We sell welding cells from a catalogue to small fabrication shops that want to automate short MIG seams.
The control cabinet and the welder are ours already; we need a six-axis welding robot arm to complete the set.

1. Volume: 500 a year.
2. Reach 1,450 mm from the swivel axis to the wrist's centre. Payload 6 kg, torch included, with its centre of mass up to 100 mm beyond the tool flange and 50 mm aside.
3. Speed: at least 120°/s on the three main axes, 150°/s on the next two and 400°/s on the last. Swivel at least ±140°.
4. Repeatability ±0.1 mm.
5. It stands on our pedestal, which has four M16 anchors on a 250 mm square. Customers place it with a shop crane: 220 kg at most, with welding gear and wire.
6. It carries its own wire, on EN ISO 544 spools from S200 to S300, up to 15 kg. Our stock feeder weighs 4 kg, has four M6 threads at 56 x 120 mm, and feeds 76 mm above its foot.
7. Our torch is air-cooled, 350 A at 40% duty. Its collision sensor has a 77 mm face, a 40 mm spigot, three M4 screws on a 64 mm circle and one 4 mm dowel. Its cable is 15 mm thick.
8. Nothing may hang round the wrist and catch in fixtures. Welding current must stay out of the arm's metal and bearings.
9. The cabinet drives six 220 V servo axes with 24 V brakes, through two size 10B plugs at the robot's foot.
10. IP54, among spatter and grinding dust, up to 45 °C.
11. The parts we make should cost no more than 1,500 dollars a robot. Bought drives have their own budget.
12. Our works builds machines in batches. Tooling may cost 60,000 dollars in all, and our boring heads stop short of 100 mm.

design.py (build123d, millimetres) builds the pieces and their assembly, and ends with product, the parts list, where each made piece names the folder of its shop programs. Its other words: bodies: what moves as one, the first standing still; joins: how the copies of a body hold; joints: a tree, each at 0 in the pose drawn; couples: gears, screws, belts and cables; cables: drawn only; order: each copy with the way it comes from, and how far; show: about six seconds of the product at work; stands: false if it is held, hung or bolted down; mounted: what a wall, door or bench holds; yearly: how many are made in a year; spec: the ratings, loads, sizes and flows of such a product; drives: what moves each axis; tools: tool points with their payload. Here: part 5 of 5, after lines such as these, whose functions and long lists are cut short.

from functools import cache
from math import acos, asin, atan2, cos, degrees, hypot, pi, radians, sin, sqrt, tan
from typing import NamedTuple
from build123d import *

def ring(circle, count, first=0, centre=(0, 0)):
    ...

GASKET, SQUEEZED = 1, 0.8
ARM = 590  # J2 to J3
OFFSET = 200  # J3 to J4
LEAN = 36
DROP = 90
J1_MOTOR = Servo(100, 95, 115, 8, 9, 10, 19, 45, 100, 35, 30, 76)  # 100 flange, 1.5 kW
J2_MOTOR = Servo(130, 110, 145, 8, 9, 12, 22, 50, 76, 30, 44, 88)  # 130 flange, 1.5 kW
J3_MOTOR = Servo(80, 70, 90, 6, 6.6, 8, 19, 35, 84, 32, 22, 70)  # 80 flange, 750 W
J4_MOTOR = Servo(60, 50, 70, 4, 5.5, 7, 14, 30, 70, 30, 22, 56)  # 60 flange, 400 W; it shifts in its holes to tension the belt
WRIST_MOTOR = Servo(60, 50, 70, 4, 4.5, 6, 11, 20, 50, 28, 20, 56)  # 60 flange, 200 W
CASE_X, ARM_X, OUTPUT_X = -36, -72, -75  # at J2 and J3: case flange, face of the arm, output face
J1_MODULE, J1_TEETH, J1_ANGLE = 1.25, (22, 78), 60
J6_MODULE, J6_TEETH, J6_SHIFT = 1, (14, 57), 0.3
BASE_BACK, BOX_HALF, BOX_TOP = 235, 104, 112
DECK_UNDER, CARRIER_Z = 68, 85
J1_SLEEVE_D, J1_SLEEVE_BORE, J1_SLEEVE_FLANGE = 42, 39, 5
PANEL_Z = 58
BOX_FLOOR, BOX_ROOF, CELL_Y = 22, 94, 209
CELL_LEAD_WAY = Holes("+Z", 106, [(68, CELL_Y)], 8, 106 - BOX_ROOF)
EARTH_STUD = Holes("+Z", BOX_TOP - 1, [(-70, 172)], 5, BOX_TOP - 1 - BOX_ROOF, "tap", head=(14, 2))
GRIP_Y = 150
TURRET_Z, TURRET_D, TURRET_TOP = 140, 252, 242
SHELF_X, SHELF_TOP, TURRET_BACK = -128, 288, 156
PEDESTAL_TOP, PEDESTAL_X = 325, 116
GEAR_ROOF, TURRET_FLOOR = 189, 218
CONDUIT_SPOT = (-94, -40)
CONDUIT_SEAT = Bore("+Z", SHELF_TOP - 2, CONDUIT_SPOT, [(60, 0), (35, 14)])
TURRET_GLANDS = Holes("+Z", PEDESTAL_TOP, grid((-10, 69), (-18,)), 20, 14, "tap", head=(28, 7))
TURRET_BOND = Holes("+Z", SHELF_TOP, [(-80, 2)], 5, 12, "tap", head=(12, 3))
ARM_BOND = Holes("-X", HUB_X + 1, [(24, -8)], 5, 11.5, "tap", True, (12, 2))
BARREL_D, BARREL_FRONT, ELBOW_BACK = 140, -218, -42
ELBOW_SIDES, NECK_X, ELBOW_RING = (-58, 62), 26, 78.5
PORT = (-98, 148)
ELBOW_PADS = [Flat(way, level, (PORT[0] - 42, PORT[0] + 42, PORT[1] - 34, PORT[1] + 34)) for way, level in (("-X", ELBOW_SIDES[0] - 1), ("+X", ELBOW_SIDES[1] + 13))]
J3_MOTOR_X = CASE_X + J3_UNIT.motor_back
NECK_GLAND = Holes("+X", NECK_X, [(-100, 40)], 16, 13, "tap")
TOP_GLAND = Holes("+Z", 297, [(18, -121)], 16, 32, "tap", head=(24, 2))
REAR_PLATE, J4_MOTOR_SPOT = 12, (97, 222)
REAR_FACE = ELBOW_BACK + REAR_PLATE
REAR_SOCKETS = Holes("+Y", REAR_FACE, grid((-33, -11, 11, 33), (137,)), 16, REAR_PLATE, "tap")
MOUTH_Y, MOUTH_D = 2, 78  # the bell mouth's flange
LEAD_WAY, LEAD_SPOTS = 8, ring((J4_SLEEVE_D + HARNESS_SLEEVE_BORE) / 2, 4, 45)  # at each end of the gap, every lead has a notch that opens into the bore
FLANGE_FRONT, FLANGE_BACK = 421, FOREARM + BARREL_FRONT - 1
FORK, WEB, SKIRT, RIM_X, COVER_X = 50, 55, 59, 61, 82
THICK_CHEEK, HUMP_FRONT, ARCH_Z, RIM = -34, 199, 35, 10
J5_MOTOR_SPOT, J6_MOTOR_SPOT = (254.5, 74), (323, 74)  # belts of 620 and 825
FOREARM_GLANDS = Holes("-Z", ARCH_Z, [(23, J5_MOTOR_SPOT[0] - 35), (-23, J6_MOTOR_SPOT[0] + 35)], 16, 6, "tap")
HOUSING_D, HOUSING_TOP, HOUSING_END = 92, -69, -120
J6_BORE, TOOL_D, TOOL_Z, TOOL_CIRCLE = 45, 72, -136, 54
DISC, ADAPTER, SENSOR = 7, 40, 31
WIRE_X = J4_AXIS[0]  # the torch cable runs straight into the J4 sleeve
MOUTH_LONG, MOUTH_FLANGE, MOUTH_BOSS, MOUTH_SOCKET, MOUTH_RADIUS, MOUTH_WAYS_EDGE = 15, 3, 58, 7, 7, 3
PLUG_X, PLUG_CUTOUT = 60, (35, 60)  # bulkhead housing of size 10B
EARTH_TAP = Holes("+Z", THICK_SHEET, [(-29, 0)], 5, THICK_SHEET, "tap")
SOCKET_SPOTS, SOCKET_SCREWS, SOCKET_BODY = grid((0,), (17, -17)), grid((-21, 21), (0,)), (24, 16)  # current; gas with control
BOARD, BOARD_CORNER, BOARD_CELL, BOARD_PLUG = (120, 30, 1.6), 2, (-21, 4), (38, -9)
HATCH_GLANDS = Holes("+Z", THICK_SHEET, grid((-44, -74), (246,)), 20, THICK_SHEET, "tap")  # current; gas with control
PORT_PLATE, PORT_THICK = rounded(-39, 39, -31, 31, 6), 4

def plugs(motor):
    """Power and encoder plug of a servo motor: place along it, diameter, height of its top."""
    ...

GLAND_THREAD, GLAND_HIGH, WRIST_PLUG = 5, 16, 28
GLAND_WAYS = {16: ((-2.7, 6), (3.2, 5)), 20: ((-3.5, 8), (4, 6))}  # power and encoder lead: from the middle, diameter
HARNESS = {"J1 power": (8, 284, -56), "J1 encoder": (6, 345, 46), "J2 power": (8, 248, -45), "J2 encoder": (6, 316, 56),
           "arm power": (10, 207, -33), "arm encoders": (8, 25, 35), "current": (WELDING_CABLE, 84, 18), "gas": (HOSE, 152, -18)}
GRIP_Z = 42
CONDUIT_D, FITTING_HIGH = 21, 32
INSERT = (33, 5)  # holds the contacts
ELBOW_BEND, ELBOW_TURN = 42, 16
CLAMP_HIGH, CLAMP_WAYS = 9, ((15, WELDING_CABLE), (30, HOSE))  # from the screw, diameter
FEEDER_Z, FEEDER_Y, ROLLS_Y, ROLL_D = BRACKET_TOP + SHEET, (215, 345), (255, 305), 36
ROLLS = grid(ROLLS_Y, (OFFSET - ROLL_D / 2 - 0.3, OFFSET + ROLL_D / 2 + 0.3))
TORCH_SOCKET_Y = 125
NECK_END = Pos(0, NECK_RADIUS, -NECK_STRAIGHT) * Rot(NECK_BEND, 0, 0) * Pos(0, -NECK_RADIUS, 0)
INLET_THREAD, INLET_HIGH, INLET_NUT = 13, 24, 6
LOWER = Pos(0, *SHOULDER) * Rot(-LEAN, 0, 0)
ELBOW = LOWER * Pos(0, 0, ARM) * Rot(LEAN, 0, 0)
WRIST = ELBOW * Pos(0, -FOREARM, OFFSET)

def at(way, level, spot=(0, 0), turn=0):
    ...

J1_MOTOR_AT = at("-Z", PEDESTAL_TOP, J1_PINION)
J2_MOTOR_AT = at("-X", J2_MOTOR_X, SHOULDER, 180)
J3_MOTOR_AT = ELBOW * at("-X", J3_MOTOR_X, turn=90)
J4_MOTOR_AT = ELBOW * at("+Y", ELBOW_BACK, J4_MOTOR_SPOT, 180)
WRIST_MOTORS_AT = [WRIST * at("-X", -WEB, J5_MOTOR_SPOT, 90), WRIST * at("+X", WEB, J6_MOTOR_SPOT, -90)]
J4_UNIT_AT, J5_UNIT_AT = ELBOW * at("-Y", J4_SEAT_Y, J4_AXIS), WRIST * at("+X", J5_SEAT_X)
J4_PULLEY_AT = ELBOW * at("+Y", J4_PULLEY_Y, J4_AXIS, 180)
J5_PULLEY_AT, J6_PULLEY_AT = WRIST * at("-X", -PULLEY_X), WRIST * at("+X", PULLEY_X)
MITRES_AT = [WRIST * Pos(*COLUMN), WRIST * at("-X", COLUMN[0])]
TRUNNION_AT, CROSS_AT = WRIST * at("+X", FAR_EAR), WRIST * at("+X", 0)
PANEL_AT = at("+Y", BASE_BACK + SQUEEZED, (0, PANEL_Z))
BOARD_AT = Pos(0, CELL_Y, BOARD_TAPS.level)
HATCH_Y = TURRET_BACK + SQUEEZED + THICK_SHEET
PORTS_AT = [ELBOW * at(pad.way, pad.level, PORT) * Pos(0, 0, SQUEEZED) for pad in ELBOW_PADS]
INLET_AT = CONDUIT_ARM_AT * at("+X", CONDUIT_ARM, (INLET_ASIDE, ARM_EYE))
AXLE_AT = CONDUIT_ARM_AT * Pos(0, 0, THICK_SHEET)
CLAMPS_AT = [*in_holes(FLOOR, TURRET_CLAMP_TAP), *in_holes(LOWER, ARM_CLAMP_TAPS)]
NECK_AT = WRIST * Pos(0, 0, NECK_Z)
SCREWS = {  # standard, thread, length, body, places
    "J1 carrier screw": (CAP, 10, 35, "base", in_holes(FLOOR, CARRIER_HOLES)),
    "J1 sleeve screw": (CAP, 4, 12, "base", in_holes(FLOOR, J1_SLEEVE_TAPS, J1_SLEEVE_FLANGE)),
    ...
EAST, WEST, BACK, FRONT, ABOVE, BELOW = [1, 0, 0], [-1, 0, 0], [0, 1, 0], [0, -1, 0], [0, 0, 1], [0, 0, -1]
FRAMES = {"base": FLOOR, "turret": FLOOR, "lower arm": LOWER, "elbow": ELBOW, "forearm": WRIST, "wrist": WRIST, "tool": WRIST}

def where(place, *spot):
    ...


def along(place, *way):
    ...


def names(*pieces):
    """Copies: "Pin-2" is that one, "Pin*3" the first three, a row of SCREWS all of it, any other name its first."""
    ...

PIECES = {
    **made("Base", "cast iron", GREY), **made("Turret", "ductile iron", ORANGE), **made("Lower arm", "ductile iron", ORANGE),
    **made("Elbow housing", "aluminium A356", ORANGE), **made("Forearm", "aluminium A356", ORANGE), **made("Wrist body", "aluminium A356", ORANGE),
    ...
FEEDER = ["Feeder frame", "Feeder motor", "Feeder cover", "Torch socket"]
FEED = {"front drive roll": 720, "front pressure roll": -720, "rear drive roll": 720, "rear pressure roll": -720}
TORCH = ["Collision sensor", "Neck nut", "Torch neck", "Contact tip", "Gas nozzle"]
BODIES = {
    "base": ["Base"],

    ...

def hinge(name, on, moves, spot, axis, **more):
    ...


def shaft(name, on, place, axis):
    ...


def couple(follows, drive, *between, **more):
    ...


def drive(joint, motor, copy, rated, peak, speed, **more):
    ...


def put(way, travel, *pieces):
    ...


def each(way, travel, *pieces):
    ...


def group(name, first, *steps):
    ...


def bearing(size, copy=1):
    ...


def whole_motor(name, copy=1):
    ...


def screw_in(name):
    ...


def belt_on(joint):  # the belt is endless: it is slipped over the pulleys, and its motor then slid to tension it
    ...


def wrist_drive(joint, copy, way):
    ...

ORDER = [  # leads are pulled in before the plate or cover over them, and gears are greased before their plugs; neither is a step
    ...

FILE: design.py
    put(EAST, 80, "@elbow"), screw_in("J3 output screw"), screw_in("Arm grease plug"), put(EAST, 110, "@J3 motor"), screw_in("J3 motor screw"), screw_in("J3 drain plug"),
    put(FRONT, 80, "J4 circular spline", "J4 flexspline", "J4 wave generator"), screw_in("J4 case screw"), put(BACK, 20, "Small dowel-3", "Small dowel-4"),
    group("rear plate", ["Rear plate"], put(FRONT, 50, *whole_motor("J4")), put(FRONT, 20, "J4 motor washer*4"), screw_in("J4 motor screw"), put(BACK, 30, "J4 motor pulley"), screw_in("J4 motor pulley screw"), put(BACK, 20, "Wrist connector*4", "Small dowel-5", "Small dowel-6")),
    group("drive tube", ["J4 drive tube"], put(BACK, 40, *bearing("6711"))),  # on the bench, so that the wave generator takes none of the force
    put(BACK, 160, "@rear plate"), screw_in("Rear plate screw"), put(BACK, 160, "@drive tube"), put(BACK, 40, "Bearing keeper"), screw_in("Keeper screw"),
    put(BACK, 30, "J4 pulley"), screw_in("J4 pulley screw"), belt_on("J4"),
    group("forearm", ["Forearm"], put(BACK, 20, "Small dowel-1")),
    put(FRONT, 60, "@forearm"), *({"put": names(piece), "path": [[0, -40, 0], [0, 0, -130]]} for piece in ("J4 output washer*6", "J4 output screw")), put(BELOW, 80, "Arm gland-3", "Arm gland-4"),
    *each(BACK, 250, "Harness sleeve", "J4 sleeve"),  # the wrist's leads are laid in the forearm's notches before the J4 sleeve shuts them in
    *each(BACK, 50, "Belt cover gasket", "Belt cover"), screw_in("Belt cover screw"), *each(BACK, 20, bearing("6710"), "Bell mouth"), screw_in("Bell mouth screw"),
    group("wrist", ["Wrist body"], put(WEST, 20, "Small dowel-2")),
    {"put": ["J5 seal-1"], "path": [[-10, 0, 0], [0, -130, 0]]}, put(FRONT, 130, "@wrist"),
    group("J5 reducer", ["J5 circular spline", "J5 flexspline", "J5 wave generator"], put(WEST, 20, "J5 pulley"), screw_in("J5 pulley screw")),
    put(WEST, 50, "@J5 reducer"), screw_in("J5 case screw"), {"put": names("J5 output screw"), "path": [[18, 0, 0], [0, 0, 90]]},
    group("ear cap", ["Ear cap"], *each(EAST, 20, "Wave washer", bearing("688"))), put(EAST, 70, "@ear cap"),
    group("spindle", ["J6 spindle"], *each(ABOVE, 70, "J6 seal", "J6 retainer", bearing("7812"), bearing("7812", 2), "Retainer gasket", "Spindle nut", "Spindle shim", "Spindle O-ring")),
    put(BELOW, 70, "@spindle"), screw_in("Retainer screw"),
    group("column", ["J6 pinion"], *each(ABOVE, 70, bearing("6800"), bearing("6800", 2), "Column spacer", "Column sleeve", bearing("6800", 3), "Column shim"), put(EAST, 20, "Mitre key-1")),
    put(ABOVE, 150, "@column"), screw_in("Spacer screw"), {"put": ["Mitre gear-1"], "path": [[0, 0, 10], [50, 0, 0]]}, *each(ABOVE, 70, "Mitre washer", "Mitre screw", "Column cap"),
    group("cross shaft", ["Cross shaft"], put(WEST, 50, *bearing("6900")), put(BACK, 20, "Mitre key-2"), put(WEST, 50, "Mitre gear-2")),
    group("trunnion", ["Trunnion"], *each(WEST, 40, bearing("6810", 2), "Cross shaft shim", "@cross shaft")),
    put(EAST, 60, "@trunnion"), screw_in("Trunnion screw"), put(BACK, 10, "Pulley key"), put(EAST, 20, "J6 pulley"), screw_in("J6 pulley screw"),
    *wrist_drive("J5", 1, WEST), *wrist_drive("J6", 2, EAST),
    *each(WEST, 40, "Cover gasket-1", "Right cover"), screw_in("Right cover screw"), *each(EAST, 40, "Cover gasket-2", "Left cover"), screw_in("Left cover screw"),
    *each(WEST, 30, "Port gasket-1", "Elbow connector"), screw_in("Right port screw"), *each(EAST, 30, "Port gasket-2", "Port plate"), screw_in("Left port screw"), put(EAST, 20, "Arm gland-1"), put(ABOVE, 20, "Arm gland-2"),
    put(ABOVE, 30, "Turret connector"), screw_in("Conduit screw"),
    put(WEST, 30, "Cable clamp*4"), screw_in("Turret clamp screw"), screw_in("Arm clamp screw"),
    *each(BACK, 30, "Hatch gasket", "Turret hatch"), screw_in("Hatch screw"), put(BACK, 30, "Welding gland", "Hatch gland"),
    group("panel", ["Connector panel"], screw_in("Earth screw"), put(FRONT, 20, "Earth nut"), put(BACK, 30, "Connector*2", "Welding socket", "Gas socket"), screw_in("Connector screw"), screw_in("Socket screw")),
    *each(BACK, 50, "Panel gasket", "@panel"), screw_in("Panel screw"),
    put(ABOVE, 40, "Battery board"), screw_in("Board screw"), *each(ABOVE, 20, "Lid gasket", "Battery lid"), screw_in("Lid screw"),
    group("spool holder", ["Spool post"], put(EAST, 20, "Conduit arm"), put(along(INLET_AT, 0, 0, 1), 20, "Wire inlet"), put(along(INLET_AT, 0, 0, -1), 20, "Inlet nut"),
          *each(EAST, 140, "Spool guard", "Guard washer*4"), screw_in("Guard screw"), put(EAST, 140, "Spool axle", "Spool hub"), put(WEST, 40, "Axle pin"), screw_in("Axle screw")),
    put(EAST, 80, "@spool holder"), screw_in("Post screw"), *each(EAST, 120, ["Spool", "Welding wire"], "Hub nut"),
    put(BACK, 40, "Feeder bracket"), screw_in("Bracket screw"), put(ABOVE, 60, "Feeder insulator"),
    put(ABOVE, 60, *FEEDER, "Feed roll*4"), put(BELOW, 20, "Feeder bush*4"), screw_in("Feeder screw"),
    group("adapter", ["Torch adapter"], put(ABOVE, 20, "Tool dowel-2"), *each(BELOW, 50, "Adapter bush*6", "Adapter washer*6")),
    group("torch", TORCH, put(ABOVE, 20, "Tool dowel-3")),
    *each(BELOW, 80, "J6 sleeve", "Tool dowel-1", "Insulating disc", "@adapter"), screw_in("Adapter screw"), put(BELOW, 40, "@torch"), put(BELOW, 280, "Sensor screw"),
]

DOWELLED = {"Large dowel": ["J1 carrier", "J2 carrier", "J3 carrier", "Base", "Base"], "Small dowel": ["Forearm", "Wrist body", "Elbow housing", "Elbow housing", "Rear plate", "Rear plate"],
            "Tool dowel": ["J6 spindle", "Torch adapter", "Collision sensor"]}
PRESSED = [("Inner ring 6810-1", "J1 centre gear"), ("Inner ring 6807", "J1 pinion"), ("J1 sleeve seal", "Turret"), ("J1 pinion seal", "Turret"), ("J2 input seal", "Turret"), ("J3 input seal", "Elbow housing"),
           ("Inner ring 6711", "J4 drive tube"), ("Inner ring 6810-2", "Trunnion"), ("J5 seal", "Forearm"), ("Column cap", "Wrist body"), ("Ear cap", "Wrist body"), ("J6 seal", "J6 retainer"),
           ("Inner ring 6900", "Cross shaft"), ("Mitre gear-1", "J6 pinion"), ("Mitre gear-2", "Cross shaft"), ("Axle pin", "Spool post"),
           *((race, "J6 pinion") for race in names("Inner ring 6800*3")), *((race, "J6 spindle") for race in names("Inner ring 7812*2")),
           *((f"{dowel}-{k}", holder) for dowel, holders in DOWELLED.items() for k, holder in enumerate(holders, 1))]
BONDED = [("Outer ring 6810-1", "Turret"), ("Outer ring 6810-2", "Forearm"), ("J4 sleeve", "Forearm"), ("Harness sleeve", "Forearm"),  # retaining compound; rubber cement for the pads
          *zip(names("Stop pad*6"), ("Stop block", "Stop block", "Turret", "Turret", "Lower arm", "Lower arm"))]


def via(body, spot, way=None):
    return [body, where(FRAMES[body], *spot), *([along(FRAMES[body], *way)] if way else [])]


def cable(d, *through):
    return {"d": d, "finish": "black rubber", "through": list(through)}


def up_j1(lead, start, lane, low, bend=36):
    """A lead's diameter, and its way from the panel through the clamp, in a free loop round the cable room and up the J1 sleeve."""
    d, angle, clamped = HARNESS[lead]
    (x, y), side = ring(J1_SLEEVE_BORE - d - 2, 1, angle)[0], 1 if clamped > 0 else -1
    return [d, via("base", (start[0], BASE_BACK - 14, start[1]), FRONT), *(via("base", (clamped, GRIP_Y + end, GRIP_Z), FRONT) for end in (8, -8)),
            via("base", (side * lane, -22, low), FRONT), via("base", ((side * lane + x) / 2, -80, low), (-side, 0, 0)), via("base", (x, y - bend, low), BACK),
            via("base", (x, y, DECK_UNDER - 2), ABOVE), via("turret", (x, y, TURRET_FLOOR - 4), ABOVE)]


def to_pedestal(gland, plug):
    (x, y), aside = TURRET_GLANDS.spots[gland], GLAND_WAYS[20][plug][0]
    return [via("turret", (x + aside, y, z), ABOVE) for z in (PEDESTAL_TOP - 16, PEDESTAL_TOP + GLAND_HIGH)]


def from_port(k):
    return via("elbow", (ELBOW_PADS[0].level - SQUEEZED + INSERT[1], *ring(22, 8, 0, PORT)[k]), EAST)


def to_j3(k, plug):
    y, z = NECK_GLAND.spots[0]
    x, aside = J3_MOTOR_X - plugs(J3_MOTOR)[plug][0], GLAND_WAYS[16][plug][0]
    return [from_port(k), via("elbow", (-18, y + aside, 108), BELOW), via("elbow", (14, y + aside, z), EAST), via("elbow", (NECK_X + GLAND_HIGH, y + aside, z), EAST),
            via("elbow", (x - 18, -56, 24 + 7 * plug)), via("elbow", (x, -45, 6.5), BELOW)]


def to_j4(k, plug):
    x, y = TOP_GLAND.spots[0]
    end, aside = ELBOW_BACK + plugs(J4_MOTOR)[plug][0], -GLAND_WAYS[16][plug][0]
    return [from_port(k), via("elbow", (10, y + aside, 154), EAST), via("elbow", (46, y + aside, OFFSET), ABOVE), via("elbow", (x, y + aside, 262), ABOVE), via("elbow", (x, y + aside, TOP_GLAND.level + GLAND_HIGH), ABOVE),
            via("elbow", (x + 30, y + aside - 4, 334), EAST), via("elbow", (J4_MOTOR_SPOT[0], end, J4_MOTOR_SPOT[1] + 40), BELOW)]


def to_wrist(k, motor, plug):
    """Two cables: up to the rear plate's connector, and from there, in an aramid sleeve against chafing and spatter, between the two sleeves of J4 into the hump; motor 0 is J5's."""
    side, (aside, d) = 1 - 2 * motor, GLAND_WAYS[16][plug]
    x, z = REAR_SOCKETS.spots[(3 - plug, plug)[motor]]
    u, v = LEAD_SPOTS[(3 * plug, 1 + plug)[motor]]
    bow, bend = 78, (OFFSET + v - z) / 2  # the bow behind the elbow gives the length that winding takes
    gx, gy = FOREARM_GLANDS.spots[motor]
    gx += aside
    return [cable(d, from_port(k), via("elbow", (x, ELBOW_BACK - 20, z), BACK), via("elbow", (x, ELBOW_BACK, z), BACK)),
            cable(d, via("elbow", (x, REAR_FACE + WRIST_PLUG, z), BACK), via("elbow", (x + 6 * side, bow, z), BACK), via("elbow", (x + 6 * side, bow + bend, z + bend), ABOVE),
                  via("elbow", (u + 8 * side, bow, OFFSET + v), FRONT), *(via("elbow", (u, y, OFFSET + v), FRONT) for y in (MOUTH_Y + MOUTH_LONG, MOUTH_Y)),
                  via("forearm", (u, FLANGE_FRONT, v), FRONT), via("forearm", (gx, gy + 18, 2), FRONT), via("forearm", (gx, gy, ARCH_Z - GLAND_HIGH), ABOVE), via("forearm", (gx, gy, ARCH_Z + GLAND_THREAD), ABOVE),
                  via("forearm", (-side * (WEB + plugs(WRIST_MOTOR)[plug][0]), gy, J5_MOTOR_SPOT[1] - 6.5), ABOVE))]


def up_the_arm(k):
    """The welding cable (0) or the gas hose (1): from its socket through J1 and the hatch, round the turret, past the J2 axis in a bow, and through the clamps."""
    (x, z), clamped = HATCH_GLANDS.spots[k], [where(place, CLAMP_WAYS[k][0], 0, CLAMP_HIGH) for place in CLAMPS_AT]
    lead, over, heading = (("current", (-22, 50, 260), (-0.5, 1, 0)), ("gas", (-42, 12, 250), (-1, 0.6, 0)))[k]
    return [*up_j1(lead, (0, PANEL_Z - SOCKET_SPOTS[k][1]), 86, 14, 3 * HARNESS[lead][0]), via("turret", over, heading),
            via("turret", (x, TURRET_BACK - 40, z), BACK), via("turret", (x, HATCH_Y + GLAND_HIGH, z), BACK), via("turret", (x - 56 + 16 * k, HATCH_Y + GLAND_HIGH + 52 - 16 * k, 236 + 4 * k), (-1, -0.1, -0.2)),
            via("turret", (SHELF_X - 24, 140, 218 + 14 * k), FRONT), via("turret", (SHELF_X - 9, 0, 218 + 14 * k), FRONT), ["turret", clamped[0], ABOVE],
            via("turret", (-172 - 4 * k, -208 + 14 * k, 440), (0, 0.1, 1)), *(["lower arm", spot, along(LOWER, 0, 0, 1)] for spot in clamped[1:])]


CONDUIT_X = -113
OUTLET = (sin(radians(ELBOW_TURN)), cos(radians(ELBOW_TURN)))
INTO_ELBOW = along(PORTS_AT[0], -OUTLET[0], -OUTLET[1], 0)
CABLES = [
    cable(*up_j1("J1 power", (-PLUG_X - 8, 48), 90, 45), *to_pedestal(1, 0), ["turret", where(J1_MOTOR_AT, 12, 86, -50), WEST]),
    cable(*up_j1("J1 encoder", (PLUG_X, 58), 84, 34), *to_pedestal(1, 1), via("turret", (78, -18, 440), ABOVE), ["turret", where(J1_MOTOR_AT, 11, 65, plugs(J1_MOTOR)[1][0]), WEST]),
    cable(*up_j1("J2 power", (-PLUG_X, 58), 84, 36), *to_pedestal(0, 0), via("turret", (30, -56, 450)), ["turret", where(J2_MOTOR_AT, -12, 100, -50), FRONT]),
    cable(*up_j1("J2 encoder", (PLUG_X + 8, 48), 90, 42), *to_pedestal(0, 1), via("turret", (26, -48, 425)), via("turret", (110, -88, 490)), ["turret", where(J2_MOTOR_AT, -11, 72, plugs(J2_MOTOR)[1][0]), FRONT]),
    *(cable(*up_j1(lead, (side * (PLUG_X - 8), 44), 86, 26), via("turret", (-50, aside - 20, 244), (-1, -0.5, 0.1)),
            via("turret", (CONDUIT_SPOT[0], CONDUIT_SPOT[1] + aside, CONDUIT_SEAT.level - INSERT[1]), ABOVE)) for lead, side, aside in (("arm power", -1, -4.5), ("arm encoders", 1, 5))),
    cable(CONDUIT_D, via("turret", (*CONDUIT_SPOT, CONDUIT_SEAT.level + FITTING_HIGH), ABOVE), via("lower arm", (CONDUIT_X - 16, -20, 2), (0, -0.75, 1)), via("lower arm", (CONDUIT_X, -6, 130), ABOVE),
          via("lower arm", (CONDUIT_X, 0, ARM - 130), ABOVE), via("lower arm", (CONDUIT_X - 6, 0, ARM + 6), (0, -1, 1)),
          ["elbow", where(PORTS_AT[0], *(ELBOW_BEND * c for c in OUTLET), PORT_THICK + ELBOW_BEND), INTO_ELBOW]),
    cable(6, *to_j3(5, 0)), cable(5, *to_j3(6, 1)), cable(6, *to_j4(3, 0)), cable(5, *to_j4(4, 1)),
    *to_wrist(1, 0, 0), *to_wrist(2, 0, 1), *to_wrist(0, 1, 0), *to_wrist(7, 1, 1),
    cable(*up_the_arm(0), via("elbow", (-116, 128, 150)), via("elbow", (WIRE_X - 42, TORCH_SOCKET_Y + 30, 280), EAST), via("elbow", (WIRE_X, TORCH_SOCKET_Y + 30, OFFSET + 38), BELOW)),
    cable(*up_the_arm(1), via("elbow", (-100, 186, 70), (0.2, 0.3, 1)), via("elbow", (WIRE_X - 40, TORCH_SOCKET_Y + 22, OFFSET - 14), (1, 0, 0.35))),
    cable(15, via("elbow", (WIRE_X, TORCH_SOCKET_Y, OFFSET), FRONT), via("elbow", (0, MOUTH_Y, OFFSET), FRONT), via("forearm", (0, FLANGE_FRONT, 0), FRONT), via("forearm", (0, 64, 34), FRONT),
          via("wrist", (0, 0, HOUSING_TOP - 10), BELOW), via("tool", (0, 0, TOOL_Z - DISC - ADAPTER - 4), BELOW)),
    # The wire conduit stands in a loop behind the robot, long enough for the whole of J2 and J3
    cable(9, ["turret", where(INLET_AT, 0, 0, INLET_HIGH), along(INLET_AT, 0, 0, 1)], via("turret", (240, 680, 710), (0.35, 1, 0)), via("turret", (300, 1140, 930), (-0.45, 0, 1)),
          via("elbow", (95, 690, 225), (-0.35, -1, 0)), via("elbow", (WIRE_X, FEEDER_Y[1] + 22, OFFSET), FRONT)),
    cable(4, ["base", where(BOARD_AT, *BOARD_PLUG, 8), ABOVE], via("base", (*CELL_LEAD_WAY.spots[0], CELL_LEAD_WAY.level), BELOW), via("base", (*CELL_LEAD_WAY.spots[0], BOX_ROOF), BELOW), via("base", (PLUG_X, BASE_BACK - 14, PANEL_Z + 16), BACK)),
    cable(4, via("base", (-PLUG_X - 8, BASE_BACK - 14, PANEL_Z + 22), FRONT), via("base", (*EARTH_STUD.spots[0], BOX_ROOF - 7), FRONT)),
    cable(4, via("base", (*EARTH_STUD.spots[0], BOX_ROOF - 7), EAST), via("base", (0, 150, 82), EAST), via("base", (20, 168, 82), BACK), via("base", (0, 186, 78), WEST), ["base", where(PANEL_AT, *EARTH_TAP.spots[0], -7), BACK]),
    cable(4, via("turret", (*TURRET_BOND.spots[0], TURRET_BOND.level + 5), ABOVE), via("turret", (-108, -40, 390), (-0.3, -0.6, 0.8)),
          via("lower arm", (CONDUIT_X - 18, 38, 38), (0, -1, 0.2)), via("lower arm", (CONDUIT_X - 12, 16, 16), (0.4, 0, -1)), via("lower arm", (ARM_BOND.level - 5, *ARM_BOND.spots[0]), EAST)),
]

product = {
    "name": "Six-axis arc welding robot, 6 kg, 1450 reach",
    "yearly": 500,
    "pieces": PIECES,
    "bodies": {body: names(*pieces, *(name for name, row in SCREWS.items() if row[3] == body)) for body, pieces in BODIES.items()},
    "joins": [*([*names(*pair), "press"] for pair in PRESSED), *([*names(*pair), "glue"] for pair in BONDED)],
    "joints": [
        hinge("J1", "base", "turret", [0, 0, TURRET_Z], ABOVE, range=[-165, 165]),
        hinge("J2", "turret", "lower arm", where(LOWER, ARM_X, 0, 0), WEST, range=[-150 - LEAN, 80 - LEAN]),
        hinge("J3", "lower arm", "elbow", where(ELBOW, CASE_X, 0, 0), WEST, range=[-75 + LEAN, 125 + LEAN]),
        hinge("J4", "elbow", "forearm", where(J4_UNIT_AT, 0, 0, 0), FRONT, range=[-170, 170]),
        hinge("J5", "forearm", "wrist", where(WRIST, 0, 0, 0), WEST, range=[-140 + DROP, 115 + DROP]),
        hinge("J6", "wrist", "tool", where(WRIST, 0, 0, HOUSING_END), BELOW, range=[-220, 220]),
        shaft("J1 input", "turret", Pos(0, 0, GEAR_ROOF), ABOVE), shaft("J1 rotor", "turret", J1_MOTOR_AT, ABOVE),
        shaft("J2 rotor", "turret", J2_MOTOR_AT, WEST), shaft("J3 rotor", "elbow", J3_MOTOR_AT, WEST),
        shaft("J4 input", "elbow", J4_PULLEY_AT, FRONT), shaft("J4 rotor", "elbow", J4_MOTOR_AT, FRONT),
        shaft("J5 input", "forearm", J5_PULLEY_AT, WEST), shaft("J5 rotor", "forearm", WRIST_MOTORS_AT[0], WEST),
        shaft("J6 pinion", "wrist", MITRES_AT[0], BELOW), shaft("J6 cross shaft", "wrist", TRUNNION_AT, WEST), shaft("J6 rotor", "forearm", WRIST_MOTORS_AT[1], WEST),
        hinge("spool", "turret", "spool", where(AXLE_AT, 0, 0, 0), EAST, holds_by=names("Spool axle", "Spool hub")),
        *(shaft(roll, "elbow", ELBOW * at("+X", WIRE_X, spot), EAST) for roll, spot in zip(FEED, ROLLS)),
    ],
    "couples": [
        couple("J1 input", "J1", "J1 centre gear", "J1 carrier", ratio=-32.54, unit=True),
        couple("J1 rotor", "J1 input", "J1 pinion", "J1 centre gear", ratio=-J1_TEETH[1] / J1_TEETH[0]),
        couple("J2 rotor", "J2", "J2 input gear", "J2 carrier", ratio=129, unit=True),
        couple("J3 rotor", "J3", "J3 input gear", "J3 carrier", ratio=-121, unit=True),
        couple("J4 input", "J4", "J4 wave generator", "J4 flexspline", ratio=-50, unit=True),
        couple("J4 rotor", "J4 input", "J4 motor pulley", "J4 pulley", belt="J4 belt-1"),
        couple("J5 input", "J5", "J5 wave generator", "J5 flexspline", ratio=-80, unit=True),
        couple("J5 rotor", "J5 input", "Wrist motor pulley-1", "J5 pulley", belt="J5 belt-1"),
        couple("J6 pinion", "J6", "J6 pinion", "J6 spindle", ratio=-J6_TEETH[1] / J6_TEETH[0]),
        couple("J6 cross shaft", "J6 pinion", "Mitre gear-2", "Mitre gear-1", ratio=1),
        couple("J6 rotor", "J6 cross shaft", "Wrist motor pulley-2", "J6 pulley", belt="J6 belt-1"),  # this rotor also turns three times as far as J5 does
    ],
    # Each rating is the lower of the gearing's own and of the motor's through it, less losses.
    "drives": [drive("J1", "J1", 1, 440, 1225, 145), drive("J2", "J2", 1, 495, 1480, 133), drive("J3", "J3", 1, 167, 412, 145),
               drive("J4", "J4", 1, 39, 98, 217), drive("J5", "Wrist", 1, 22, 43, 172), drive("J6", "Wrist", 2, 7, 20, 500, **{"with": "J5"})],
    "tools": [{"on": "J6 spindle-1", "at": where(WRIST, 0, 0, TOOL_Z), "payload_kg": 6}],

    # Rails, all from the cabinet's 3 kVA supply; it fuses each, its drives trip on overload, and its stop buttons and the gate of the robot's fence cut the drives and the brakes' 24 V.
    #   Connector-1: 220 V phases from the six servo drives (J1, J2 8 A, 24 A for under a second, on three contacts each; J3 4.5 A, on two; J4 2.8 A; J5, J6 1.5 A), earth, and the brakes' 24 V 3 A from their relays.
    #   Connector-2: the six encoders' 5 V 0.9 A and data to their drives; the battery board adds 3.6 V 0.3 mA to keep their count.
    #   Each motor has a power lead, with its brake pair, and an encoder lead; those of J3 to J6 run in two trunks to the turret connector and in the conduit to the elbow connector.
    #   Turret and elbow connector: the phases and earths of J3 and J4 (13.5 A at most) on the 16 A poles; the other 40 cores and four screens on the 5 A ones. Each wrist lead has a connector of its own.
    #   Earth: from Connector-1 to the stud in the base, and from there by a strap to the panel; in each power lead to the link that carries the motor; by a bond lead from the turret to the lower arm.
    #   Welding socket, from the welder: 350 A at 40% duty, 50 mm2 rated for 105 C. Gas socket: a 6 hose, the feeder's 24 V 3.5 A and the collision switch of the stop circuit, in one jacket.
    #   The eight leads through J1 are rated for 360 degrees of twist a metre each way; they lie free for 0.6 m or more, from the clamp to their glands.
    #   The wrist's four leads have the same rating and are screened; they pass J4 in a ring gap of their own, outside the torch cable's sleeve, and slide and turn freely from their plugs to their glands.
    #   The torch cable takes wire, current, gas and the switch's pair from the feeder through J4 and J6. Wire, feeder and torch are live, and insulated from the earthed arm.
    "cables": CABLES,
    "order": ORDER,
    "show": [
        {"move": {"J1": -35, "J2": -66, "J3": 34, "J4": 20, "J5": 38, "J6": -60}, "seconds": 1.5},
        {"move": {"J1": 35, "J2": -66, "J3": 34, "J4": -20, "J5": 38, "J6": 60, "spool": 115, **FEED}, "seconds": 2.5, "steady": True},
        {"move": {"J1": 60, "J2": -25, "J3": 45, "J4": 90, "J5": 130, "J6": 180}, "seconds": 1.3},
        {"move": {"J1": 0, "J2": 0, "J3": 0, "J4": 0, "J5": 0, "J6": 0}, "seconds": 1.3},
    ],
    "stands": False,
    "mounted": ["Base-1"],
    "spec": {"grams": 170000 + 23000, "ip": 54,  # the arm, and an estimate for spool, holder, feeder and torch
             "flows": [{"of": "argon", "bar": 0.2, "in": where(NECK_AT, 0, 0, 75), "out": where(NECK_AT * NECK_END, 4.5, 0, -101), "bore": 1.5}]},
}
